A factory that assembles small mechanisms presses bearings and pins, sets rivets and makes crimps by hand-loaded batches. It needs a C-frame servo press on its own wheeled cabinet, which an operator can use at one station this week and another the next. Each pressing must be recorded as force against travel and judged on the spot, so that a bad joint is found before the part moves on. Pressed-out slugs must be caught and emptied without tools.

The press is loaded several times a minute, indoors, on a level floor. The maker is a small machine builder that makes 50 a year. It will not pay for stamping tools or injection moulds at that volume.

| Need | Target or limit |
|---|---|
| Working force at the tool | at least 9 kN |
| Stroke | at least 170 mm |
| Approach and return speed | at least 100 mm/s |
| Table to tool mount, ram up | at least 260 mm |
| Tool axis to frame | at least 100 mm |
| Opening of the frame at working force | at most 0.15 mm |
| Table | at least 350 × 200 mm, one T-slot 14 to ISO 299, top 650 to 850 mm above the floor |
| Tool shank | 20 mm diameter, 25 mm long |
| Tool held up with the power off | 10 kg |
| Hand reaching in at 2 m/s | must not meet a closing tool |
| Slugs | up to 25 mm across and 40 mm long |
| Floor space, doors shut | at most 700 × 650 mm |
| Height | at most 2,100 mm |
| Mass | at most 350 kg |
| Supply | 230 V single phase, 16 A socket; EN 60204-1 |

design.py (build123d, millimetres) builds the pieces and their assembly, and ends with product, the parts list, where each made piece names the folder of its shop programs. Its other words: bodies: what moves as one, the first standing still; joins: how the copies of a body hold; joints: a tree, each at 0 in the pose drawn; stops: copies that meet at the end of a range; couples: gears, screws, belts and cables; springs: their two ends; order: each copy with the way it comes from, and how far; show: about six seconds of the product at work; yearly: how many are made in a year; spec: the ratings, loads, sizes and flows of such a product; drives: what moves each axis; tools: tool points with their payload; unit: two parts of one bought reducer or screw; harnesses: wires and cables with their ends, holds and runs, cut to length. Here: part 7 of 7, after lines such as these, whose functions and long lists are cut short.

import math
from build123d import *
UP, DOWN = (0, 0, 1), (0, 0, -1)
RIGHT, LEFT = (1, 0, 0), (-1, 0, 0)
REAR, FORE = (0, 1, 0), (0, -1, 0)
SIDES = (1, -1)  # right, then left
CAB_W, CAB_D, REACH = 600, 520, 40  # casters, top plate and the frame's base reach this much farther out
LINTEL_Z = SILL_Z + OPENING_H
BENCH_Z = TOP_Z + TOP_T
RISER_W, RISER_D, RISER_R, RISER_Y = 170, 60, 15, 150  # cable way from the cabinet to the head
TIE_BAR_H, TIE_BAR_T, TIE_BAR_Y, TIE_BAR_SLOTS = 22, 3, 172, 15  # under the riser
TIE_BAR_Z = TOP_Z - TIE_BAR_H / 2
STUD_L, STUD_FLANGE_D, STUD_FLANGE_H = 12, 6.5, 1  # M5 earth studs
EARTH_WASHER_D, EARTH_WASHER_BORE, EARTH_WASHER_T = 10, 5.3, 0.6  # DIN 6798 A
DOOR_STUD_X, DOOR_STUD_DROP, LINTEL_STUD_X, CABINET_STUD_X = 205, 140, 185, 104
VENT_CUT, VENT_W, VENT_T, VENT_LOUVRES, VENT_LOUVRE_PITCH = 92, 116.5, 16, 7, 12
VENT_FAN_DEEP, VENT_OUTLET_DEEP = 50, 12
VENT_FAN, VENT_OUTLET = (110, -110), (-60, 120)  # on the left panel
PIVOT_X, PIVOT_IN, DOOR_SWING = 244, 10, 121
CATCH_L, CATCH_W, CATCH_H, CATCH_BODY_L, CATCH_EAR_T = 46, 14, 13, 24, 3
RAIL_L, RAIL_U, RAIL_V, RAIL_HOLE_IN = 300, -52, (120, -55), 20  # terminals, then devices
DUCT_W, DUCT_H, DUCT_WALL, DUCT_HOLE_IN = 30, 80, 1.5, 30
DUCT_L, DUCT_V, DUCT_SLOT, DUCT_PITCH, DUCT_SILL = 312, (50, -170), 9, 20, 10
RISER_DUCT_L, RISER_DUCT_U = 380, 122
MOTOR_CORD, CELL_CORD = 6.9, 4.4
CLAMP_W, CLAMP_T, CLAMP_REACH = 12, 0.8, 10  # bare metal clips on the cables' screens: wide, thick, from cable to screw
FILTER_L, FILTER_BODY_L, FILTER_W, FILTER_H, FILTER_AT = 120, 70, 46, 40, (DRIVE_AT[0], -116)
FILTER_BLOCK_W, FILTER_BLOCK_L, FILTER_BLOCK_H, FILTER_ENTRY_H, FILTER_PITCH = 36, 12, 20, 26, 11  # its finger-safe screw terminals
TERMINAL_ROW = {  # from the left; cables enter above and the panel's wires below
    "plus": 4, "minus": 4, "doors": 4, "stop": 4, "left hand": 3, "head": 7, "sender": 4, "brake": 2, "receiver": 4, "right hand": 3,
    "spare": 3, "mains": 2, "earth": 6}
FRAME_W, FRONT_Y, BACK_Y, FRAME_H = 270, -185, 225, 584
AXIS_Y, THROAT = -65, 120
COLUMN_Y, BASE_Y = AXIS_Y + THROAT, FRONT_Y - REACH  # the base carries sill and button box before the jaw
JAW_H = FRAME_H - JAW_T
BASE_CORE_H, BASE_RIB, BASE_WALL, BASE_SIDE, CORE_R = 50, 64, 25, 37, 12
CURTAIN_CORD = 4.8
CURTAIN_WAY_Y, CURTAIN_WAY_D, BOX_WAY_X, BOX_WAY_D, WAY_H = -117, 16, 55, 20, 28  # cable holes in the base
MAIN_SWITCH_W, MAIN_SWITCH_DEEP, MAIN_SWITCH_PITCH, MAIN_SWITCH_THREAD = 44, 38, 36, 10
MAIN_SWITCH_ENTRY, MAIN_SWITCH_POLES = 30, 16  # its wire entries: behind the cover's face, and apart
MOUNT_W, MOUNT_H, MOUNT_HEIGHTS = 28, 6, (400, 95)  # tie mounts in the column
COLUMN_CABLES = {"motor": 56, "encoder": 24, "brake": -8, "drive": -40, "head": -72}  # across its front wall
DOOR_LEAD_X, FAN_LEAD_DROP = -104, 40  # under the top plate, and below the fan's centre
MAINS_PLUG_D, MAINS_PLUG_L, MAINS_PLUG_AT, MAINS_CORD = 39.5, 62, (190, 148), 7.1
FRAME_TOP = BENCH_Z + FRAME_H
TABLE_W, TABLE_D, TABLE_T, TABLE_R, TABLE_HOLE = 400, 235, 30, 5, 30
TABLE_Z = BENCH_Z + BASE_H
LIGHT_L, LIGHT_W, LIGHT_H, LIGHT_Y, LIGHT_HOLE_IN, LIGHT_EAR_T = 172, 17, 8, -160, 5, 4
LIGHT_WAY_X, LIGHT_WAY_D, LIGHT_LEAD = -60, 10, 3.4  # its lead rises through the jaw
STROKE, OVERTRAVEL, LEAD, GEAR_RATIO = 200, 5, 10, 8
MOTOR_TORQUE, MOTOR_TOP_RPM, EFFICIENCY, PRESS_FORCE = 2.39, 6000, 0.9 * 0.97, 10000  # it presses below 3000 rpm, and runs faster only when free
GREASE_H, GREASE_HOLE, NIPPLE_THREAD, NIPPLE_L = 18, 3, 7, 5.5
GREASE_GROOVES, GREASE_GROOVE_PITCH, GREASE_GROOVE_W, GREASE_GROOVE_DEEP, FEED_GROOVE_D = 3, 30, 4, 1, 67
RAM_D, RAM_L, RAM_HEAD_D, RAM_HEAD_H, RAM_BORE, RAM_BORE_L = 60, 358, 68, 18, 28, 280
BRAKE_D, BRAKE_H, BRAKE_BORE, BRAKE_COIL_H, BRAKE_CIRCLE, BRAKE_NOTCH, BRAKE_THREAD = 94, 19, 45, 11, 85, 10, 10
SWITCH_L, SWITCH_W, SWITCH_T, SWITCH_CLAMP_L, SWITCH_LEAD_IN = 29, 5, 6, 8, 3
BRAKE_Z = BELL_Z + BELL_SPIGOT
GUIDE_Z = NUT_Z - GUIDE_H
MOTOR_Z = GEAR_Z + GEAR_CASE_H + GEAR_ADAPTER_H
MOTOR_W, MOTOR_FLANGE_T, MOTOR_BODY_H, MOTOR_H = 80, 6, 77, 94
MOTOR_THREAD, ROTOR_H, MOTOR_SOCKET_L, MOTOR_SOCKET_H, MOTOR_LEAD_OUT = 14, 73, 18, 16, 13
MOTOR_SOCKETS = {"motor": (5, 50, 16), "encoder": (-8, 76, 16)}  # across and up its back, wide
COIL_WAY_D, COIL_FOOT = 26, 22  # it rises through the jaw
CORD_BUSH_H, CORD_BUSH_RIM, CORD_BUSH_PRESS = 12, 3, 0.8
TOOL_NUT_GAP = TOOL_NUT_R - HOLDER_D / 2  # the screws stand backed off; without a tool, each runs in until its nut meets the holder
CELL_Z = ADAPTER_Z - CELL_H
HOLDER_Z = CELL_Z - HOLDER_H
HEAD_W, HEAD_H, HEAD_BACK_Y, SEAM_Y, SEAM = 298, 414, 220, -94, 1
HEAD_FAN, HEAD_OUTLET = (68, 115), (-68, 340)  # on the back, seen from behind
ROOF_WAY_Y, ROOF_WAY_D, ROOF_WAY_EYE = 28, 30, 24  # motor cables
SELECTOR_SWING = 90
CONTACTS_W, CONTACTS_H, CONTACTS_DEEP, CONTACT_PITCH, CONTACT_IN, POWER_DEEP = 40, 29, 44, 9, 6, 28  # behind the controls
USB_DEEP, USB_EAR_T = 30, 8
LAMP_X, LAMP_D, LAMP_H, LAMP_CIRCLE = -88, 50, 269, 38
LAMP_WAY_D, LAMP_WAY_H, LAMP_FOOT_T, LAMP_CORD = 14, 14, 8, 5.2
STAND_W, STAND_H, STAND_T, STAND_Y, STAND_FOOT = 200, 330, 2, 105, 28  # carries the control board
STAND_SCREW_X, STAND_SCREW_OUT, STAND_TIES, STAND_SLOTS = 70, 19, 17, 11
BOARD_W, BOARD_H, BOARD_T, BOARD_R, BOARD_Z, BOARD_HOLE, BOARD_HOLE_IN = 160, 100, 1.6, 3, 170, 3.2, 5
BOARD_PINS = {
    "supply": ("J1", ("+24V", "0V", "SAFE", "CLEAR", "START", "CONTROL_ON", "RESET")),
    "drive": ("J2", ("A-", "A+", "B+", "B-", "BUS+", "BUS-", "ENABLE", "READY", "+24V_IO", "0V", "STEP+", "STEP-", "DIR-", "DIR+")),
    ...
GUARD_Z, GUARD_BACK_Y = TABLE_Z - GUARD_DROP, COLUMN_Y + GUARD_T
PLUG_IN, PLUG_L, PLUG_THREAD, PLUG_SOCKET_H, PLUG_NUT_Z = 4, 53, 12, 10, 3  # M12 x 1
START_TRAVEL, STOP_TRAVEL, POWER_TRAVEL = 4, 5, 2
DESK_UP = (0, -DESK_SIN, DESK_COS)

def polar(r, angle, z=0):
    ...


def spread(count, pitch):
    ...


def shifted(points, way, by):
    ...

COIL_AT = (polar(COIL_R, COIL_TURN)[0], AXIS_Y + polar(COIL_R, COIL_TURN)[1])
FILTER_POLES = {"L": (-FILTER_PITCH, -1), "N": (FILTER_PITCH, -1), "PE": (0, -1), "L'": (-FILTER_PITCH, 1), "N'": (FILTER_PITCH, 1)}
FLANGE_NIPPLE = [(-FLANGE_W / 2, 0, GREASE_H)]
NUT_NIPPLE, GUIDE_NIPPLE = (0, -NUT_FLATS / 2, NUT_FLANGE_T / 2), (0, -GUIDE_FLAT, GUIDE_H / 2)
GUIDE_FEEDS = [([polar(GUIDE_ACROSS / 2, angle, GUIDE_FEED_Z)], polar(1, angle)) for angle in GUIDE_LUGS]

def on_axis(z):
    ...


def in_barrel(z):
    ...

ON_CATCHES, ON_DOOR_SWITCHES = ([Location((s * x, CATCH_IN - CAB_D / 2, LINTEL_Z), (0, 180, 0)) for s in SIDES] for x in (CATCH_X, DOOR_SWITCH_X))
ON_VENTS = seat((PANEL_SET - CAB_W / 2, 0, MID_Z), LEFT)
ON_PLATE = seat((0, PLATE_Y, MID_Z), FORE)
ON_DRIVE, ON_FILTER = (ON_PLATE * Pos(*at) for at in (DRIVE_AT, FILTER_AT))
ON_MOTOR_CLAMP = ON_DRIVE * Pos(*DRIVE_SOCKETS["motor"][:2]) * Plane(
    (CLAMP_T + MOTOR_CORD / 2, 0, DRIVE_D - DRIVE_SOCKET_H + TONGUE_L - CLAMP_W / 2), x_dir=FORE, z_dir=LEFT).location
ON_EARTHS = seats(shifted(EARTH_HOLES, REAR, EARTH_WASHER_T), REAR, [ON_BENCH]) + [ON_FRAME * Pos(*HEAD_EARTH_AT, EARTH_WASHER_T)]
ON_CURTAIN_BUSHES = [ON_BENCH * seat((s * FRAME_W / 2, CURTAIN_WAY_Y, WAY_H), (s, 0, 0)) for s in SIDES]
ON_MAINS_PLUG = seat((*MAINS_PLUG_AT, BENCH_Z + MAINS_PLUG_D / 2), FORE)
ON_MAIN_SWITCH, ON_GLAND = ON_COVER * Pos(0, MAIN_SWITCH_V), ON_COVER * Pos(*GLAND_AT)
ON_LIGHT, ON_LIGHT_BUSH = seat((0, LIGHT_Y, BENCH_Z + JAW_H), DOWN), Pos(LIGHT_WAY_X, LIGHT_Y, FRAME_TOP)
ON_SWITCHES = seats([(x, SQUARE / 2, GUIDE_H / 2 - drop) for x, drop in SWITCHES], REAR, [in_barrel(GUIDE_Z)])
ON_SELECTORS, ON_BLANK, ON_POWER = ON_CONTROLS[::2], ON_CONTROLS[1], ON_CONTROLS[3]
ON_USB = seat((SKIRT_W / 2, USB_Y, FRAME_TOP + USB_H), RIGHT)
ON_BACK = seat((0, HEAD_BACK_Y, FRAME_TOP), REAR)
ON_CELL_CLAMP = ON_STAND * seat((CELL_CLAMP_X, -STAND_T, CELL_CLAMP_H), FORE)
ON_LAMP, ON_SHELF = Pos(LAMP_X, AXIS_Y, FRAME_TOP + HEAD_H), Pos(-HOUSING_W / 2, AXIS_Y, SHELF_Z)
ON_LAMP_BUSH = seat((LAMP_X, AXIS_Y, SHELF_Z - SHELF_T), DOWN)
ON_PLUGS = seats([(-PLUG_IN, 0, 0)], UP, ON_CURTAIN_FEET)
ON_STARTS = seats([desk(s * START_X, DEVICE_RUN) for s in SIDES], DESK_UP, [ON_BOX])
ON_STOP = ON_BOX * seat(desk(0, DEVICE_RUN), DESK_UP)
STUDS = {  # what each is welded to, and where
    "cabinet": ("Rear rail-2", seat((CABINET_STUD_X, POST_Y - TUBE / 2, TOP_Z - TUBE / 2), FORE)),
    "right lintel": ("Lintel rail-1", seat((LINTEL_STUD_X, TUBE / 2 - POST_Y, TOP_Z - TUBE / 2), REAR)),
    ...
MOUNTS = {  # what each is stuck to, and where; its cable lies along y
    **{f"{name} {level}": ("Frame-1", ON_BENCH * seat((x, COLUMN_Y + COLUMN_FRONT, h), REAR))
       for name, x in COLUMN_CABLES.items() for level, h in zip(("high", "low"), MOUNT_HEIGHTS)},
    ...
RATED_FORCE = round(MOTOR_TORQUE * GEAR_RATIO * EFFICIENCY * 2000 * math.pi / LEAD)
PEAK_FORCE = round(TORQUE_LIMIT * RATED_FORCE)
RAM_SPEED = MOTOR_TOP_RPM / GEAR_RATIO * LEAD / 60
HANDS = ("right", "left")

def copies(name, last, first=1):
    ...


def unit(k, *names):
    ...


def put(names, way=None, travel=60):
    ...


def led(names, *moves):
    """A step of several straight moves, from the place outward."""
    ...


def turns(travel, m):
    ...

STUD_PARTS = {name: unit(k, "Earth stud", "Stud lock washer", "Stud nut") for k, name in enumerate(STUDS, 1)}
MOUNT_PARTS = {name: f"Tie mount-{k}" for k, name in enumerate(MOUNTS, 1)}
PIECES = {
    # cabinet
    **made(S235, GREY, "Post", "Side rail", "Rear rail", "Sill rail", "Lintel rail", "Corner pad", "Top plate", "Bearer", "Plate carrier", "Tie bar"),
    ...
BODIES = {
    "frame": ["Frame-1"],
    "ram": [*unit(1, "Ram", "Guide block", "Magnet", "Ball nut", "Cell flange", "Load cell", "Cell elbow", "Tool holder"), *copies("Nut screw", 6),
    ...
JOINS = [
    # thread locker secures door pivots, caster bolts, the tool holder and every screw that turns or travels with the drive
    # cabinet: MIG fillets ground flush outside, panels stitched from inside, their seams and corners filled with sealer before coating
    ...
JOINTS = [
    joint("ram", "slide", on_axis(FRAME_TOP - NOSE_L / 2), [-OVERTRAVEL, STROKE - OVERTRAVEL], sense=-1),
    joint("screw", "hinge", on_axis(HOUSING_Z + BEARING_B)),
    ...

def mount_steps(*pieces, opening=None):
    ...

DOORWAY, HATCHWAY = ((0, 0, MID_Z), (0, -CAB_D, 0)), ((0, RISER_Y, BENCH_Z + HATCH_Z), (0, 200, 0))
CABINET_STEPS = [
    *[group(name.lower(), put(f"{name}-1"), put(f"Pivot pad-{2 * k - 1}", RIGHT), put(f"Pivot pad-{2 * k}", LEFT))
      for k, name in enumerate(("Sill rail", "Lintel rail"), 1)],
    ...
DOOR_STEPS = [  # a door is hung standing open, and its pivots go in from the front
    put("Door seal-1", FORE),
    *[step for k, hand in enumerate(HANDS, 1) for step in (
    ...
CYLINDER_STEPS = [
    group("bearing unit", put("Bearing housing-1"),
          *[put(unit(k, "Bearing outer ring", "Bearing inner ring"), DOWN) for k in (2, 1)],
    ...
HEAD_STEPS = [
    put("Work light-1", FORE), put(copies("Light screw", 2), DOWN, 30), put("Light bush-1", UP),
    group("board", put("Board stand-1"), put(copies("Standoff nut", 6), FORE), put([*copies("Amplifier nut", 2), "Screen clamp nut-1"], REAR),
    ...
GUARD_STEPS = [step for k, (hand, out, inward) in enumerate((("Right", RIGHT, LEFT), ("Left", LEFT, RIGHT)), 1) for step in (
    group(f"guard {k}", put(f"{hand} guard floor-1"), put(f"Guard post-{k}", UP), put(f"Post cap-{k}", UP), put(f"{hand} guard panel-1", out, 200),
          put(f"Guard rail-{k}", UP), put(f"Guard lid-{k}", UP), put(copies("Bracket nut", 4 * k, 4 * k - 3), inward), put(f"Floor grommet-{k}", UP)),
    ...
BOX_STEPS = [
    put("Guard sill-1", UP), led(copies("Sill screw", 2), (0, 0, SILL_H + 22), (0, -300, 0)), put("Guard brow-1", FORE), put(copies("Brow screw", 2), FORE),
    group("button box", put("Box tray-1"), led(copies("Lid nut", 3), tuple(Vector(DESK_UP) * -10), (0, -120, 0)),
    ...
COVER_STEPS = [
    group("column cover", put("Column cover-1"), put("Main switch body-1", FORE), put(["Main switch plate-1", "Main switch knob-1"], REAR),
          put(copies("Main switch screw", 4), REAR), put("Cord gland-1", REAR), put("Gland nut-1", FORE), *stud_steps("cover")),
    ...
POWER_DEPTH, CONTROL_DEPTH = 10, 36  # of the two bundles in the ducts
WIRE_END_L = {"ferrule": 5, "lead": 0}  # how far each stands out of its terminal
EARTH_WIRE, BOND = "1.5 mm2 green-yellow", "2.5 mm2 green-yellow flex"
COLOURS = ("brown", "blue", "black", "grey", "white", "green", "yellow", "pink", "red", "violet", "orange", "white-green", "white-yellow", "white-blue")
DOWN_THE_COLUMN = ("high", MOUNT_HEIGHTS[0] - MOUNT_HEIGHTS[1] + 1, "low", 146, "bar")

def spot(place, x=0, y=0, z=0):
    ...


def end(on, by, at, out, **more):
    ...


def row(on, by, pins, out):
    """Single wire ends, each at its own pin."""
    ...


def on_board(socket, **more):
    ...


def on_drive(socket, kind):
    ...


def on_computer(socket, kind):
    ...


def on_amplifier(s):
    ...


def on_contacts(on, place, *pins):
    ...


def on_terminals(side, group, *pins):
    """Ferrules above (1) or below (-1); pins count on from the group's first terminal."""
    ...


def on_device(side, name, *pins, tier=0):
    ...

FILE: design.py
def on_filter(side):
    places = {pin: spot(ON_FILTER, x, s * (FILTER_BODY_L / 2 + FILTER_BLOCK_L), FILTER_ENTRY_H) for pin, (x, s) in FILTER_POLES.items() if s == side}
    return row("Filter terminal block-1", "ferrule", places, (0, 0, side))


def on_main_switch(side):
    places = {pin: spot(ON_MAIN_SWITCH, x, side * MAIN_SWITCH_W / 2, -MAIN_SWITCH_ENTRY) for pin, x in zip("LN", spread(2, MAIN_SWITCH_POLES))}
    return row("Main switch body-1", "ferrule", places, (0, 0, side))


def on_earth(k, out=LEFT):
    place = ON_EARTHS[k - 1]
    return end(f"Earth screw-{k}", "ring M5", place.position, out, row=tuple(place.z_axis.direction))


def on_stud(name, out):
    place = STUDS[name][1]
    return end(STUD_PARTS[name][0], "ring M5", spot(place, z=STUD_FLANGE_H + EARTH_WASHER_T), out, row=tuple(place.z_axis.direction))


def tie(on, at, along):
    return {"tie": on, "at": at, "along": along}


def gripped(by, at, along):
    return {"by": by, "at": at, "along": along}


def in_bush(name, place):
    return gripped(name, spot(place, z=(CORD_BUSH_RIM - CORD_BUSH_H) / 2), tuple(-place.z_axis.direction))


def in_screen_clamp(name, place, d):
    return gripped(name, spot(place, z=CLAMP_T + d / 2), tuple(place.y_axis.direction))


def on_tie_bar(x, d):
    return tie("Tie bar-1", (x, TIE_BAR_Y - d / 2, TIE_BAR_Z), DOWN)


def on_stand(x, d):
    return tie("Board stand-1", (x, STAND_Y - STAND_TIES, FRAME_TOP + STAND_H + d / 2), REAR)


def on_mount(name, d):
    place = MOUNTS[name][1]
    return tie(MOUNT_PARTS[name], spot(place, z=MOUNT_H + d / 2), tuple(place.y_axis.direction))


def in_column(name, bar_x, d):
    return {"high": on_mount(f"{name} high", d), "low": on_mount(f"{name} low", d), "bar": on_tie_bar(bar_x, d)}


def fork(at, along):
    return {"at": at, "along": along}


def riser_mouth(depth):
    return fork(spot(ON_PLATE, RISER_DUCT_U, RISER_DUCT_L / 2, depth), UP)


def cable(kind, d, ends, *cores):
    """Its cores (net, colour, amps) take the same pins at both ends."""
    return {"kind": kind, "d": d, "from": ends[0], "to": ends[1],
            "cores": [[net, str(pin), str(pin), colour, amps] for pin, (net, colour, amps) in enumerate(cores, 1)]}


def board_cores(socket, *amps):
    return zip(BOARD_PINS[socket][1], COLOURS, amps)


def wires(kind, amps, *nets):
    """Each net runs from pin to pin; two wires at a pin share a twin ferrule."""
    return [[net, a, b, kind, amps] for net, *pins in nets for a, b in zip(pins, pins[1:])]


def harness(name, after, ends, holds, *runs, **conductors):
    return {"name": name, "after": after, "ends": ends, "holds": holds, "runs": list(runs), **conductors}


def sleeved(*via, cover="sleeve"):
    return {"via": list(via), "cover": cover}


def column_harness(name, near_end, first_way, far_end, last_way, lengths, kind, d, *cores, **holds):
    """From the cylinder over the board stand, down the column and into the cabinet."""
    x = COLUMN_CABLES[name]
    return harness(f"{name.title()} cable", "Head screw-1", {name: near_end, "cabinet": far_end}, {"stand": on_stand(x, d), **in_column(name, x, d), **holds},
                   [name, lengths[0], *first_way, "stand", 578, (x, RISER_Y + 15, FRAME_TOP + BOARD_Z), (x, RISER_Y, FRAME_TOP), *DOWN_THE_COLUMN,
                    lengths[1], *last_way, "cabinet"], cables=[cable(kind, d, (name, "cabinet"), *cores)])


def motor_harness(name, lane, *onward, **holds):
    """It enters the head through the roof."""
    u, high, _ = MOTOR_SOCKETS[name]
    outlet = (u, AXIS_Y + MOTOR_W / 2 + MOTOR_LEAD_OUT, MOTOR_Z + high - MOTOR_SOCKET_H / 2)
    roof = spot(Pos(0, ROOF_WAY_Y, FRAME_TOP + HEAD_H), *polar(ROOF_WAY_EYE / 4, lane))
    return column_harness(name, end("Motor case-1", "lead", outlet, DOWN), [roof], *onward, **holds)


def to_drive(socket, bar_x):
    x, y, z = on_drive(socket, None)["at"]
    return [(bar_x + 30, 40, z + 70), (x - 45, y - 115, z + 20)]


def through_base(lane, high, bar_x):
    """Along the base's right core to the riser."""
    return shifted([(lane, AXIS_Y, high), (lane, COLUMN_Y, high), ((lane + bar_x) / 2, RISER_Y - RISER_D / 2, BASE_CORE_H - 10)], UP, BENCH_Z)


def curtain_harness(k, group, lane, bar_x, lengths, sag, *cores):
    """Down through the guard's floor, and into the base."""
    s, d, (x, y, z) = SIDES[k - 1], CURTAIN_CORD, spot(ON_PLUGS[k - 1], z=PLUG_L)
    bush = in_bush(f"Curtain bush-{k}", ON_CURTAIN_BUSHES[k - 1])
    way = [lengths[0], (x, y, GUARD_Z), *shifted(sag, UP, BENCH_Z), "bush", lengths[1], (lane + s * 25, CURTAIN_WAY_Y, BENCH_Z + WAY_H),
           *through_base(lane, 15, bar_x)]
    socket = end(f"Curtain socket-{k}", "M12 5", (x, y, z), DOWN, drawn=f"Curtain plug-{k}", keyed="each reaches only its own bar")
    return harness(f"{HANDS[k - 1].title()} curtain cable", f"Curtain plug-{k}", {"curtain": socket, "terminals": on_terminals(1, group)},
                   {"bush": bush, "bar": on_tie_bar(bar_x, d)}, ["curtain", *way, "bar", lengths[2], "terminals"],
                   cables=[cable("4x0.25 grey cable", d, ("curtain", "terminals"), *cores)])


def box_harness(k, terminals, lane, bar_x, d, lengths, buttons, *cores):
    """A cable for each hand, so that one crushed cable can't start the press; cores: net and pin."""
    s, hand = SIDES[k - 1], HANDS[k - 1]
    x, core_colours = s * BOX_WAY_X, list(zip(cores, COLOURS))
    return harness(f"{hand.title()} button cable", "Box screw-1",
                   {"terminals": terminals, "strip": {"by": "strip", "at": (x, BASE_Y - 12, BENCH_Z + WAY_H), "along": FORE}, **buttons},
                   {"bar": on_tie_bar(bar_x, d)},
                   ["terminals", lengths[0], "bar", lengths[1], *through_base(lane, 35, bar_x)[::-1],
                    ((lane + x) / 2, BASE_Y + 52, BENCH_Z + WAY_H), (x, BASE_Y + BASE_WALL, BENCH_Z + WAY_H), "strip"],
                   *[["strip", length, name] for name, length in zip(buttons, lengths[2:])],
                   cables=[cable(f"{len(cores)}x0.5 grey cable", d, ("terminals", "strip"), *[(net, colour, 0.05) for (net, _), colour in core_colours])],
                   wires=[[net, f"strip.{n}", pin, f"0.5 mm2 {colour}", 0.05] for n, ((net, pin), colour) in enumerate(core_colours, 1)])


def bond(name, after, first, second, length, *way):
    return harness(name, after, {"a": first, "b": second}, {}, ["a", length, *way, "b"], wires=wires(BOND, 0, ("PE", "a.1", "b.1")))


def to_duct(entry, depth):
    """From the middle of the nearest duct, through its nearest slot, to an end on a rail: across, up and out of the plate."""
    (u, v, deep), side = spot(ON_PLATE.inverse(), *entry["at"]), entry["out"][2]
    duct = min((w for w in DUCT_V if (w - v) * side > 0), key=lambda w: abs(w - v))
    slot, level = RAIL_U + DUCT_PITCH * round((u - RAIL_U) / DUCT_PITCH), max(depth, DUCT_SILL + 6)
    wall = [(slot, duct - side * DUCT_W / 2, 0.4 * deep)] if deep > DUCT_H else [(slot, duct - side * out, level) for out in (12, 22)]
    return [(slot, duct), *wall, *[(u, v + side * 18, deep - 6)] * (deep - level > 15)]


def duct_tree(ways, mouths):
    """The places where the bundle forks, and the paths between forks and ends, each with the duct that it lies in."""
    nodes = sorted({way[0] for way in ways.values()} | {(RISER_DUCT_U, v) for v in DUCT_V})
    lines = {"Riser duct-1": [n for n in nodes if n[0] == RISER_DUCT_U],
             **{f"Duct-{k}": [n for n in nodes if n[1] == v] for k, v in enumerate(DUCT_V, 1)}}
    paths = [([a, b], duct) for duct, line in lines.items() for a, b in zip(line, line[1:])]
    for key, way in ways.items():
        paths.append(([*way, key], next(duct for duct, line in lines.items() if way[0] in line) if key in mouths else None))
    for node in list(nodes):
        meeting = [path for path in paths if node in (path[0][0], path[0][-1])]
        if len(meeting) == 2:  # nothing branches off here
            (first, duct), (second, other) = meeting
            whole = (first if first[-1] == node else first[::-1]) + (second if second[0] == node else second[::-1])[1:]
            paths = [path for path in paths if path not in meeting] + [(whole, other and duct)]
            nodes.remove(node)
    return nodes, paths


def panel_harness(name, depth, rail_ends, leads, conductors, outer_holds):
    """Wires dressed into the ducts. A lead has its end, its way from a duct, and a sleeved run if it goes on from the duct's mouth."""
    ends = {**rail_ends, **{key: lead[0] for key, lead in leads.items()}}
    ways = {**{key: to_duct(entry, depth) for key, entry in rail_ends.items()},
            **{onward[0][0] if onward else key: way for key, (_, way, *onward) in leads.items()}}
    forks, paths = duct_tree(ways, outer_holds)
    holds = {**outer_holds, **{str(node): fork(spot(ON_PLATE, *node, depth), UP if node[0] == RISER_DUCT_U else RIGHT) for node in forks}}

    def place(stop):
        if stop in ends:
            return shifted([ends[stop]["at"]], ends[stop]["out"], WIRE_END_L[ends[stop]["by"]])[0]
        return holds[stop]["at"] if stop in holds else spot(ON_PLATE, *(*stop, depth)[:3])

    runs = []
    for stops, duct in paths:
        points = [place(stop) for stop in stops]
        length = math.ceil(round(sum(map(math.dist, points, points[1:])), 1))
        runs.append({"via": [str(stops[0]), length, *points[1:-1], str(stops[-1])], "dressed": True, **({"in": duct} if duct else {})})
    return harness(name, "Plate screw-1", ends, holds, *runs, *[sleeved(*run) for lead in leads.values() for run in lead[2:]], wires=conductors)


CORD_COIL = [(x, y, BENCH_Z + h) for x, y, h in (  # the mains cord lies in a hank beside the column
    (186, 50, 20), (212, 20, 10), (244, 40, 5), (238, 90, 4), (228, 140, 4), (236, 195, 4), (210, 212, 6), (172, 170, 34), (146, 110, 22),
    (156, 40, 12), (200, 0, 4), (250, 12, 4), (256, 70, 12), (220, 115, 40), (170, 110, 44), (150, 50, 26), (190, 8, 14), (246, 12, 14),
    (264, 60, 24), (235, 115, 54), (170, 140, 68))]

MAINS_HARNESSES = [
    harness("Mains cord", "Lid screw-1",
            {"plug": end("Mains plug-1", "mould", spot(ON_MAINS_PLUG, z=MAINS_PLUG_L), FORE),
             "strip": {"by": "strip", "at": (-40, RISER_Y + 15, BENCH_Z + 205), "along": UP}, "switch": on_main_switch(-1), "earth": on_earth(1)},
            {"gland": gripped("Cord gland-1", spot(ON_GLAND, z=9), FORE), "mount": on_mount("cord", MAINS_CORD)},
            ["plug", 1235, *CORD_COIL, "mount"], ["mount", 300, (40, BACK_Y + 80, BENCH_Z + 100), "gland"], ["gland", 125, "strip"],
            ["strip", 110, "switch"], ["strip", 150, "earth"],
            cables=[cable("3x1.5 black flex cable", MAINS_CORD, ("plug", "strip"), ("L", "brown", 6), ("N", "blue", 6), ("PE", "green-yellow", 0))],
            wires=[["L", "strip.1", "switch.L", "1.5 mm2 brown", 6], ["N", "strip.2", "switch.N", "1.5 mm2 blue", 6],
                   ["PE", "strip.3", "earth.1", EARTH_WIRE]]),
    harness("Feeder", "Lid screw-1",
            {"terminals": on_terminals(1, "mains", 1, 2, 3), "strip": {"by": "strip", "at": (65, RISER_Y + 15, BENCH_Z + 340), "along": UP},
             "switch": on_main_switch(1), "earth": on_earth(2)},
            {"bar": on_tie_bar(72, MAINS_CORD), **{level: on_mount(f"feeder {level}", MAINS_CORD) for level in ("low", "high")}},
            ["terminals", 101, "bar", 140, "low", 132, "high", 115, "strip"],
            ["strip", 125, (30, RISER_Y + 35, BENCH_Z + 385), "switch"], ["strip", 140, "earth"],
            cables=[cable("3x1.5 grey cable", MAINS_CORD, ("terminals", "strip"), ("L1", "brown", 6), ("N1", "blue", 6), ("PE", "green-yellow", 0))],
            wires=[["L1", "strip.1", "switch.L", "1.5 mm2 brown", 6], ["N1", "strip.2", "switch.N", "1.5 mm2 blue", 6],
                   ["PE", "strip.3", "earth.1", EARTH_WIRE]]),
    panel_harness(
        "Power wiring", POWER_DEPTH,
        {"mains": on_terminals(-1, "mains"), "earth": on_terminals(-1, "earth", 2, 3, 4),
         "breaker in": on_device(1, "Breaker-1", "1", "3"), "breaker out": on_device(-1, "Breaker-1", "2", "4"),
         "K1 above": on_device(1, "Contactor-1", "1", "3"), "K1 below": on_device(-1, "Contactor-1", "2", "4"),
         "K2 above": on_device(1, "Contactor-2", "1", "3"), "K2 below": on_device(-1, "Contactor-2", "2", "4"),
         "supply": on_device(-1, "Power supply-1", "PE", "N", "L")},
        {"line": (on_filter(-1), [(RISER_DUCT_U, DUCT_V[1]), (RISER_DUCT_U, -198, 14), (FILTER_AT[0], -198, FILTER_ENTRY_H)]),
         "load": (on_filter(1), [(RISER_DUCT_U, -40), (135, -40, 24), (FILTER_AT[0], -35, FILTER_ENTRY_H)]),
         "fan": (end("Filter fan-1", "lead", spot(ON_VENTS, VENT_FAN[0] - VENT_CUT / 2 + 0.2, VENT_FAN[1] - 30, -25), REAR),
                 [(-72, DUCT_V[1])], ["mouth", 125, "rear", 142, "front", 100, "fan"]),
         "drive": (on_drive("mains", "pluggable 5.08 3"), [(RISER_DUCT_U, DUCT_V[0])],
                   ["top", 140, spot(ON_PLATE, 135, 205, 30), "on drive", 145, "drive"])},
        wires("1.5 mm2 black", 6, ("L1", "mains.1", "breaker in.1"), ("L2", "breaker out.2", "line.L"), ("L3", "load.L'", "K1 above.1"),
              ("L4", "K1 below.2", "K2 below.2"), ("L5", "K2 above.1", "drive.1"))
        + wires("1.5 mm2 blue", 6, ("N1", "mains.2", "breaker in.3"), ("N2", "breaker out.4", "line.N"), ("N3", "load.N'", "K1 above.3"),
                ("N4", "K1 below.4", "K2 below.4"), ("N5", "K2 above.3", "drive.2"))
        + wires("1.5 mm2 black", 0.7, ("L3", "K1 above.1", "supply.L")) + wires("1.5 mm2 blue", 0.7, ("N3", "K1 above.3", "supply.N"))
        + wires(EARTH_WIRE, 0, ("PE", "earth.2", "supply.PE"), ("PE", "earth.3", "line.PE"), ("PE", "earth.4", "drive.3"))
        + wires("1 mm2 black", 0.1, ("L3", "supply.L", "fan.1")) + wires("1 mm2 blue", 0.1, ("N3", "supply.N", "fan.2")),
        {"mouth": fork(spot(ON_PLATE, RAIL_U - DUCT_L / 2, DUCT_V[1], POWER_DEPTH), RIGHT), "rear": on_mount("fan rear", 6),
         "front": on_mount("fan front", 6), "top": riser_mouth(POWER_DEPTH), "on drive": on_mount("drive mains", 8)}),
    bond("Cabinet bond", "Plate screw-1", end("Earth terminal-5", "ferrule", on_terminals(1, "earth", 5)["at"], UP), on_stud("cabinet", DOWN), 85),
    bond("Cover bond", "Lid screw-1", on_earth(3), on_stud("cover", UP), 120),
    bond("Head bond", "Head screw-1", on_earth(4, REAR), on_stud("head", REAR), 150),
    *[bond(f"{hand.title()} door bond", f"Door pivot-{2 * k}", on_stud(f"{hand} lintel", DOWN), on_stud(f"{hand} door", UP), 190,
           (s * LINTEL_STUD_X, -205, LINTEL_Z - 45)) for k, (hand, s) in enumerate(zip(HANDS, SIDES), 1)],
    motor_harness("motor", 0, on_drive("motor", "pluggable 5.08 4"), [*to_drive("motor", COLUMN_CABLES["motor"]), "screen", 44], (325, 425),
                  "4x0.75 black screened cable 600 V", MOTOR_CORD, ("U", "brown", 5), ("V", "black", 5), ("W", "grey", 5), ("PE", "green-yellow", 0),
                  screen=in_screen_clamp("Motor screen clamp-1", ON_MOTOR_CLAMP, MOTOR_CORD)),
]

CONTROL_HARNESSES = [
    panel_harness(
        "Control wiring", CONTROL_DEPTH,
        {**{group: on_terminals(-1, group) for group in list(TERMINAL_ROW)[:-3]}, "earth": on_terminals(-1, "earth", 1),
         "supply": on_device(1, "Power supply-1", "+1", "+2", "-1", "-2"),
         "fuse in": on_device(1, "Control fuse-1", "1"), "fuse out": on_device(-1, "Control fuse-1", "2"),
         "surge in": on_device(1, "Brake varistor-1", "1"), "surge out": on_device(-1, "Brake varistor-1", "2"),
         "safety feed": on_device(1, "Safety relay-1", "A1", "13", "23", "S34"),
         "safety in": on_device(1, "Safety relay-1", "S11", "S12", "S21", "S22", tier=1),
         "curtain feed": on_device(1, "Curtain relay-1", "A1", "13", "23"), "curtain in": on_device(1, "Curtain relay-1", None, "S12", None, "S22", tier=1),
         "hands left": on_device(1, "Two-hand relay-1", "A1", "S11", "S12", "S13"),
         "hands right": on_device(1, "Two-hand relay-1", None, "S21", "S22", "S23", tier=1),
         "hands feed": on_device(-1, "Two-hand relay-1", None, "13", "23", tier=1),
         "safety delayed": on_device(-1, "Safety relay-1", "37", "38", "47", "48", tier=1),
         **{f"{key} out": on_device(-1, f"{name} relay-1", "A2", "14", "24", "Y32")
            for key, name in (("safety", "Safety"), ("curtain", "Curtain"), ("hands", "Two-hand"))},
         "brake contact": on_device(1, "Brake relay-1", "11", "14"), "brake coil": on_device(-1, "Brake relay-1", "A1", "A2"),
         **{f"K{k} {level}": on_device(side, f"Contactor-{k}", None, None, None, *pins)
            for k in (1, 2) for level, side, pins in (("above", 1, ("21", "A1")), ("below", -1, ("22", "A2")))}},
        {"drive": (on_drive("safety", "Micro-Fit 2x5"), [(RISER_DUCT_U, DUCT_V[0])],
                   ["top", 140, spot(ON_PLATE, 150, 210, 42), "on drive", 145, "drive"])},
        wires("0.75 mm2 red", 2, ("+24V", "supply.+1", "head.1"), ("+24V", "supply.+2", "fuse in.1"), ("+24V_CONTROL", "fuse out.2", "plus.1"))
        + wires("0.75 mm2 white", 2, ("0V", "supply.-1", "head.2"), ("0V", "supply.-2", "minus.1"))
        + wires("0.75 mm2 green-yellow", 0, ("0V>PE", "minus.1", "earth.1"))
        + wires("0.5 mm2 red", 1, *[("+24V_CONTROL", *pins) for pins in (
            ("plus.1", "curtain feed.A1", "safety delayed.37"), ("safety delayed.47", "safety feed.13", "plus.2", "safety feed.23"),
            ("sender.1", "plus.3", "sender.2"), ("receiver.1", "plus.4", "drive.1"))])
        + wires("0.5 mm2 white", 0.8, ("0V", "sender.3", "minus.2", "sender.4"), ("0V", "receiver.3", "minus.3", "brake.2"),
                ("0V", "drive.2", "minus.4", "K2 below.A2", "K1 below.A2", "surge out.2", "brake coil.A2", "safety out.A2", "curtain out.A2", "hands out.A2"))
        + wires("0.5 mm2 blue", 0.05, ("OSSD1", "receiver.2", "curtain in.S12", "drive.6"), ("OSSD2", "receiver.4", "curtain in.S22", "drive.7"),
                ("FEED1", "safety in.S11", "stop.1"), ("FEED2", "safety in.S21", "stop.3"), ("STOP1", "stop.2", "doors.1"),
                ("STOP2", "stop.4", "doors.3"), ("CHANNEL1", "doors.2", "safety in.S12"), ("CHANNEL2", "doors.4", "safety in.S22"),
                *[(f"{hand.upper()}{contact}", f"{hand} hand.{pin}", f"hands {hand}.S{k}{pin}")
                  for k, hand in enumerate(HANDS[::-1], 1) for pin, contact in enumerate(("", "_NO", "_NC"), 1)],
                ("RESET", "head.7", "K1 above.21"), ("MIRROR1", "K1 below.22", "K2 below.22"), ("MIRROR2", "K2 above.21", "safety feed.S34"),
                ("SAFE", "safety out.Y32", "head.3"), ("CLEAR", "curtain out.Y32", "head.4"), ("START", "hands out.Y32", "head.5"),
                ("BRAKE_OFF", "drive.5", "brake coil.A1"))
        + wires("0.5 mm2 blue", 0.3, ("CONTROL_ON", "head.6", "safety feed.A1"),
                ("SAFE1", "drive.3", "safety out.14", "curtain feed.13"), ("CLEAR1", "hands left.A1", "curtain out.14", "hands feed.13"),
                ("SAFE2", "drive.4", "safety out.24", "curtain feed.23"), ("CLEAR2", "curtain out.24", "hands feed.23"),
                ("DOWN1", "hands out.14", "drive.8"), ("DOWN2", "hands out.24", "drive.9"), ("DELAYED2", "safety delayed.48", "K2 above.A1"))
        + wires("0.5 mm2 blue", 0.8, ("DELAYED1", "K1 above.A1", "safety delayed.38", "brake contact.11"),
                ("BRAKE+", "surge in.1", "brake contact.14", "brake.1")),
        {"top": riser_mouth(CONTROL_DEPTH), "on drive": on_mount("drive safety", 8)}),
    harness("Door switch leads", "Catch screw-1",
            {"terminals": on_terminals(1, "doors"),
             **{hand: end(f"Door switch-{k}", "lead", spot(place, 0, CATCH_W / 2, CATCH_H / 2), REAR)
                for k, (hand, place) in enumerate(zip(HANDS, ON_DOOR_SWITCHES), 1)}},
            {"bar": on_tie_bar(DOOR_LEAD_X, 5), **{name: on_mount(name, 5) for name in ("doors", "doors front", "doors rear")},
             "fork": fork((-95, -170, 600), REAR)},
            sleeved("terminals", 100, "bar", 150, "doors rear", 147, "doors front", 78, "fork"),
            sleeved("fork", 65, "left"), sleeved("fork", 110, "doors", 105, "right"),
            wires=wires("0.25 mm2 brown", 0.05, ("STOP1", "terminals.1", "left.1"), ("DOOR1", "left.2", "right.1"), ("CHANNEL1", "right.2", "terminals.2"))
            + wires("0.25 mm2 black", 0.05, ("STOP2", "terminals.3", "left.3"), ("DOOR2", "left.4", "right.3"), ("CHANNEL2", "right.4", "terminals.4"))),
    box_harness(1, on_terminals(1, "right hand"), 78, 40, 5.1, (105, 465, 110), {"start": on_contacts("Start contacts-1", ON_STARTS[0], "COM", "NO", "NC")},
                ("RIGHT", "start.COM"), ("RIGHT_NO", "start.NO"), ("RIGHT_NC", "start.NC")),
    box_harness(2, on_terminals(1, "stop", *range(1, 8)), 56, -72, 7.1, (100, 570, 125, 110),
                {"stop": on_contacts("Stop contacts-1", ON_STOP, "11", "12", "21", "22"),
                 "start": on_contacts("Start contacts-2", ON_STARTS[1], None, "COM", "NO", "NC")},
                ("FEED1", "stop.11"), ("STOP1", "stop.12"), ("FEED2", "stop.21"), ("STOP2", "stop.22"),
                ("LEFT", "start.COM"), ("LEFT_NO", "start.NO"), ("LEFT_NC", "start.NC")),
    curtain_harness(1, "receiver", 70, 8, (265, 400, 100), [(244, -190, 10), (244, -150, 10), (210, -120, 6)],
                    ("+24V_CONTROL", "brown", 0.3), ("OSSD1", "white", 0.1), ("0V", "blue", 0.3), ("OSSD2", "black", 0.1)),
    curtain_harness(2, "sender", 48, -24, (208, 530, 100), [(-215, -190, 44), (-215, -150, 44)],
                    ("+24V_CONTROL", "brown", 0.1), ("+24V_CONTROL", "white", 0.01), ("0V", "blue", 0.1), ("0V", "black", 0.01)),
    motor_harness("encoder", 150, on_drive("encoder", "D-sub 9"), to_drive("encoder", COLUMN_CABLES["encoder"]), (340, 490),
                  "4x0.25 black screened cable", 5.4, ("ENC_5V", "red", 0.2), ("ENC_0V", "black", 0.2), ("ENC_D+", "blue", 0.02), ("ENC_D-", "white", 0.02)),
    column_harness("brake", end("Brake body-1", "lead", spot(on_axis(BRAKE_Z), 0, BRAKE_D / 2, BRAKE_COIL_H / 2), REAR), [], on_terminals(1, "brake"), [],
                   (118, 100), "2x0.5 black cable", 5, ("BRAKE+", "brown", 0.8), ("0V", "blue", 0.8)),
]

HEAD_HARNESSES = [
    harness("Head cable", "Head screw-1", {"board": on_board("supply"), "terminals": on_terminals(1, "head")}, in_column("head", -56, 7.7),
            ["board", 312, (-56, RISER_Y - 15, FRAME_TOP), *DOWN_THE_COLUMN, 100, "terminals"],
            cables=[cable("7x0.75 grey cable", 7.7, ("board", "terminals"), *board_cores("supply", 2, 2, 0.01, 0.01, 0.01, 0.1, 0.05))]),
    # neighbouring cores are a twisted pair
    harness("Drive cable", "Head screw-1", {"board": on_board("drive"), "drive": on_drive("control", "D-sub 15")}, in_column("drive", -40, 8.6),
            ["board", 320, (5, RISER_Y - 18, FRAME_TOP), *DOWN_THE_COLUMN, 510, *to_drive("control", -40), "drive"],
            cables=[cable("14x0.14 grey screened cable, twisted pairs", 8.6, ("board", "drive"), *board_cores("drive", *[0.02] * 14))]),
    # this is the coiled cord's straight tail, which runs on unbroken through the bush
    harness("Cell lead", "Head screw-1", {"cord": end("Cord bush-1", "lead", (*COIL_AT, FRAME_TOP - CORD_BUSH_H), UP), "amplifier": on_amplifier(1)},
            {"screen": in_screen_clamp("Cell screen clamp-1", ON_CELL_CLAMP, CELL_CORD)}, ["cord", 245, "screen", 62, "amplifier"],
            cables=[cable("4x0.14 black screened cable", CELL_CORD, ("cord", "amplifier"),
                          ("EXC+", "red", 0.03), ("EXC-", "black", 0.03), ("SIG+", "green", 0), ("SIG-", "white", 0))]),
    harness("Amplifier lead", "Amplifier screw-1", {"board": on_board("amplifier", keyed="coding pegs"), "amplifier": on_amplifier(-1)}, {},
            sleeved("board", 135, (-STAND_W / 2 - 18, STAND_Y, FRAME_TOP + BOARD_Z + 30),
                    (-80, STAND_Y - 18, FRAME_TOP + BOARD_Z + 40), "amplifier", cover="twisted"),
            wires=[[net, f"board.{pin}", f"amplifier.{pin}", f"0.25 mm2 {colour}", amps]
                   for pin, (net, colour, amps) in enumerate(board_cores("amplifier", 0.05, 0.05, 0, 0), 1)]),
    harness("Position switch leads", "Head screw-1",
            {"board": on_board("switches"),
             **{f"switch {k}": end(f"Position switch-{k}", "lead", spot(place, 0, SWITCH_LEAD_IN - SWITCH_L / 2, SWITCH_T), RIGHT)
                for k, place in enumerate(ON_SWITCHES, 1)}},
            {"mount": on_mount("switches", 6), "fork": fork((105, 5, FRAME_TOP + BOARD_Z), REAR)},
            sleeved("board", 95, (STAND_W / 2 + 25, STAND_Y + 10, FRAME_TOP + BOARD_Z), "mount", 75, "fork", cover="spiral"),
            *[sleeved("fork", length, f"switch {k}") for k, length in enumerate((150, 150, 170), 1)],
            wires=[[net, f"board.{n + 1}", f"switch {n // 3 + 1}.{n % 3 + 1}", f"0.25 mm2 {('brown', 'black', 'blue')[n % 3]}", 0.02]
                   for n, net in enumerate(BOARD_PINS["switches"][1])]),
    harness("Lamp lead", "Lamp bush-1", {"board": on_board("lamp"), "lamp": end("Lamp foot-1", "lead", spot(ON_LAMP, z=LAMP_WAY_H), DOWN)},
            {"stand": on_stand(-72, LAMP_CORD), "roof": on_mount("lamp", LAMP_CORD), "bush": in_bush("Lamp bush-1", ON_LAMP_BUSH)},
            ["board", 150, (-62, STAND_Y + 40, FRAME_TOP + STAND_H - 20), "stand", 120, "roof", 125, "bush", 17.5, "lamp"],
            cables=[cable("5x0.25 grey cable", LAMP_CORD, ("board", "lamp"), *board_cores("lamp", 0.2, *[0.05] * 4))]),
    harness("Head fan lead", "Head screw-1",
            {"board": on_board("fan"), "fan": end("Head fan-1", "lead", spot(ON_BACK * Pos(*HEAD_FAN), 0, VENT_CUT / 2 - 0.2, -VENT_FAN_DEEP / 2), UP)}, {},
            sleeved("board", 150, "fan", cover="twisted"),
            wires=[["+24V_IO", "board.1", "fan.1", "0.25 mm2 red", 0.1], ["FAN", "board.2", "fan.2", "0.25 mm2 black", 0.1]]),

    # the leads to the front shell have loops, so that it can be wired 150 in front of its place
    harness("Front loom", "Head screw-1",
            {"board": on_board("front"), "power": on_computer("power", "pluggable 5.08 2"), "serial": on_computer("serial", "D-sub 9"),
             "mode": on_contacts("Selector contacts-1", ON_SELECTORS[0], "13", "14"),
             "on": on_contacts("Power selector contacts-1", ON_SELECTORS[1], "11", "12", "23", "24"),
             "light": end("Work light-1", "lead", (LIGHT_WAY_X, LIGHT_Y, BENCH_Z + JAW_H), UP)},
            {**{name: on_mount(f"loom {name}", 8.5) for name in ("rear", "front")},
             "fork": fork((-110, -115, FRAME_TOP + 45), DOWN), "bush": in_bush("Light bush-1", ON_LIGHT_BUSH)},
            sleeved("board", 95, (-STAND_W / 2 - 25, STAND_Y + 10, FRAME_TOP + BOARD_Z - 15), "rear", 106, "front", cover="spiral"),
            sleeved("front", 260, "power"), ["front", 230, "serial"], sleeved("front", 145, "fork", cover="spiral"),
            sleeved("fork", 200, "mode"), sleeved("fork", 280, "on"), sleeved("fork", 95, "bush", 85, "light"),
            wires=wires("0.5 mm2 red", 1.3, ("+24V_PC", "board.1", "power.1")) + wires("0.5 mm2 white", 1.3, ("0V", "board.2", "power.2"))
            + wires("0.25 mm2 blue", 0.05, ("MODE", "board.3", "mode.14"), ("CONTROL_ON", "board.4", "on.12"), ("RESET", "board.11", "on.24"))
            + wires("0.25 mm2 red", 0.15, ("+24V_IO", "board.5", "on.11", "mode.13", "on.23"), ("+24V_IO", "board.9", "light.1"))
            + wires("0.25 mm2 black", 0.15, ("LIGHT", "board.10", "light.2")),
            cables=[{"kind": "3x0.14 grey screened cable", "d": 4, "from": "board", "to": "serial",
                     "cores": [["0V", "6", "5", "brown", 0.01], ["TX", "7", "2", "green", 0.01], ["RX", "8", "3", "white", 0.01]]}]),
    harness("Computer button lead", "Power nut-1",
            {"button": end("Power collar-1", "solder", spot(ON_POWER, z=-POWER_DEEP), REAR, row=RIGHT, pitch=5),
             "computer": on_computer("button", "pluggable 3.81 2")},
            {}, sleeved("button", 95, "computer", cover="twisted"),
            wires=wires("0.25 mm2 white", 0.01, ("PC_ON", "button.1", "computer.1"), ("PC_0V", "button.2", "computer.2"))),
    harness("USB lead", "Head screw-1", {"socket": end("USB socket-1", "lead", spot(ON_USB, z=-USB_DEEP), LEFT),
             "computer": on_computer("usb", "USB-A") | {"fitted_in_place": False}}, {"mount": on_mount("usb", 4)},
            ["socket", 135, "mount", 240, "computer"], cables=[{"kind": "USB cable", "d": 4, "from": "socket", "to": "computer", "amps": 0.5}]),
]
HARNESSES = MAINS_HARNESSES + CONTROL_HARNESSES + HEAD_HARNESSES

product = {
    "name": "C-frame servo press, 10 kN, on a cabinet",
    "yearly": 50,
    "pieces": PIECES,
    "bodies": BODIES,
    "joins": JOINS,
    "joints": JOINTS,
    "stops": [
        {"joint": "ram", "at": -OVERTRAVEL, "between": ["Ball nut-1", "Upper bumper-1"]},
        {"joint": "ram", "at": STROKE - OVERTRAVEL, "between": ["Ram-1", "Lower bumper-1"]},
        *[{"joint": f"tool screw {k}", "at": turns(TOOL_NUT_GAP, 5)[1], "between": [f"Tool screw nut-{k}", "Tool holder-1"]} for k in (1, 2, 3)],
        *[{"joint": f"{hand} door", "at": 0, "between": unit(k, "Door strike", "Door catch")} for k, hand in enumerate(HANDS, 1)],
        *[{"joint": f"{hand} door", "at": DOOR_SWING, "between": [f"Door-{k}", f"Post-{5 - k}"]} for k, hand in enumerate(HANDS, 1)],
        {"joint": "scrap drawer", "at": 0, "between": ["Scrap drawer-1", "Frame-1"]},
    ],
    "couples": [
        {"follows": "screw", "drive": "ram", "ratio": 360 / LEAD, "between": ["Ball screw-1", "Ball nut-1"], "unit": True},
        {"follows": "rotor", "drive": "screw", "ratio": GEAR_RATIO, "between": ["Gearbox hub-1", "Gearbox shaft-1"], "unit": True},
    ],
    # a retractile cord: it stretches like a spring, but carries only the cell's signal
    "springs": [{"copy": "Coiled cord-1", "from": ["ram", [*COIL_AT, CELL_Z + COIL_FOOT]], "to": ["frame", [*COIL_AT, FRAME_TOP - CORD_BUSH_H]]}],
    # the drive's torque limit sets the peak; the speed is that of approach and return, and the rated force holds up to half of it
    "drives": [{"joint": "ram", "by": ["Motor case-1", "Motor shaft-1"], "rated": RATED_FORCE, "peak": PEAK_FORCE, "speed": RAM_SPEED, "brake": True}],
    "tools": [{"on": "Tool holder-1", "at": [0, AXIS_Y, HOLDER_Z], "payload_kg": 15},
              {"on": "Table-1", "at": [0, AXIS_Y, TABLE_Z + TABLE_T], "payload_kg": 50}],
    "harnesses": HARNESSES,
    "order": [
        *CABINET_STEPS,
        put("Frame-1", UP), put(copies("Frame washer", 4), UP, 600), put(copies("Frame bolt", 4), UP, 650),
        *mount_steps("Frame-1", opening=HATCHWAY), put(MOUNT_PARTS["cord"], RIGHT),
        put(copies("Earth lock washer", 3), REAR), put(copies("Earth screw", 3), REAR),
        put(["Mains plug-1", *copies("Mains pin", 2)], UP),
        *[led(names, (0, 0, rise), (0, -350, 0)) for names, rise in ((copies("Table dowel", 2), 20), ("Table-1", 12), (copies("Table screw", 4), 70))],
        *CYLINDER_STEPS, *HEAD_STEPS, *GUARD_STEPS, *BOX_STEPS, *COVER_STEPS, *DOOR_STEPS,
    ],
    "show": [
        {"move": {"power selector": SELECTOR_SWING}, "seconds": 0.4},
        {"move": {"power selector": SELECTOR_SWING / 2}, "seconds": 0.2},
        {"move": {"right start": START_TRAVEL, "left start": START_TRAVEL}, "seconds": 0.3},
        {"move": {"ram": 170}, "seconds": 1.4},
        {"move": {"ram": 190}, "seconds": 0.8, "steady": True},
        {"move": {"right start": 0, "left start": 0}, "seconds": 0.3},
        {"move": {"ram": 0}, "seconds": 1.6},
        {"move": {"power selector": 0}, "seconds": 0.3},
        {"move": {"right door": 105, "left door": 105, "scrap drawer": 120}, "seconds": 1.2},
        {"move": {"right door": 0, "left door": 0, "scrap drawer": 0}, "seconds": 1},
    ],
    "spec": {
        "grams": 288000,
        "size": [CAB_W, None, FRAME_TOP + HEAD_H + LAMP_H],
        "volts": 230, "watts": 1300,
        "work": [{"drive": "ram", "by": "motor", "out": "ram", "travel": STROKE, "newtons": PRESS_FORCE, "rated": RATED_FORCE}],
        # the two loads act together and close within the frame
        "loads": [{"on": "Tool holder-1", "newtons": PRESS_FORCE, "way": UP, "at": [0, AXIS_Y, HOLDER_Z]},
                  {"on": "Table-1", "newtons": PRESS_FORCE, "way": DOWN, "at": [0, AXIS_Y, TABLE_Z + TABLE_T]}],
        "flows": [{"of": "grease", "in": spot(on_axis(FRAME_TOP), *FLANGE_NIPPLE[0]), "bore": 0.8,  # from the nipple to the bush's top groove
                   "out": spot(on_axis(FRAME_TOP), (RAM_D + GREASE_GROOVE_DEEP) / 2, 0, GREASE_H)},
                  *[{"of": "grease", "in": spot(in_barrel(GUIDE_Z), *GUIDE_NIPPLE), "bore": 0.8, "out": spot(in_barrel(GUIDE_Z), *lug)}
                    for (lug,), _ in GUIDE_FEEDS]],
        "mates": [["Table-1", "T-slot 14"], ["Coupling housing-1", "planetary square 90 mount"], ["Gearbox adapter-1", "servo 80 input"],
                  ["Guide block-1", "nut housing 25"], ["Box lid-1", "22 hole", tuple(ON_STOP.position), DESK_UP],
                  ["Head face-1", "22 hole", tuple(ON_BLANK.position), FORE]],
    },
}
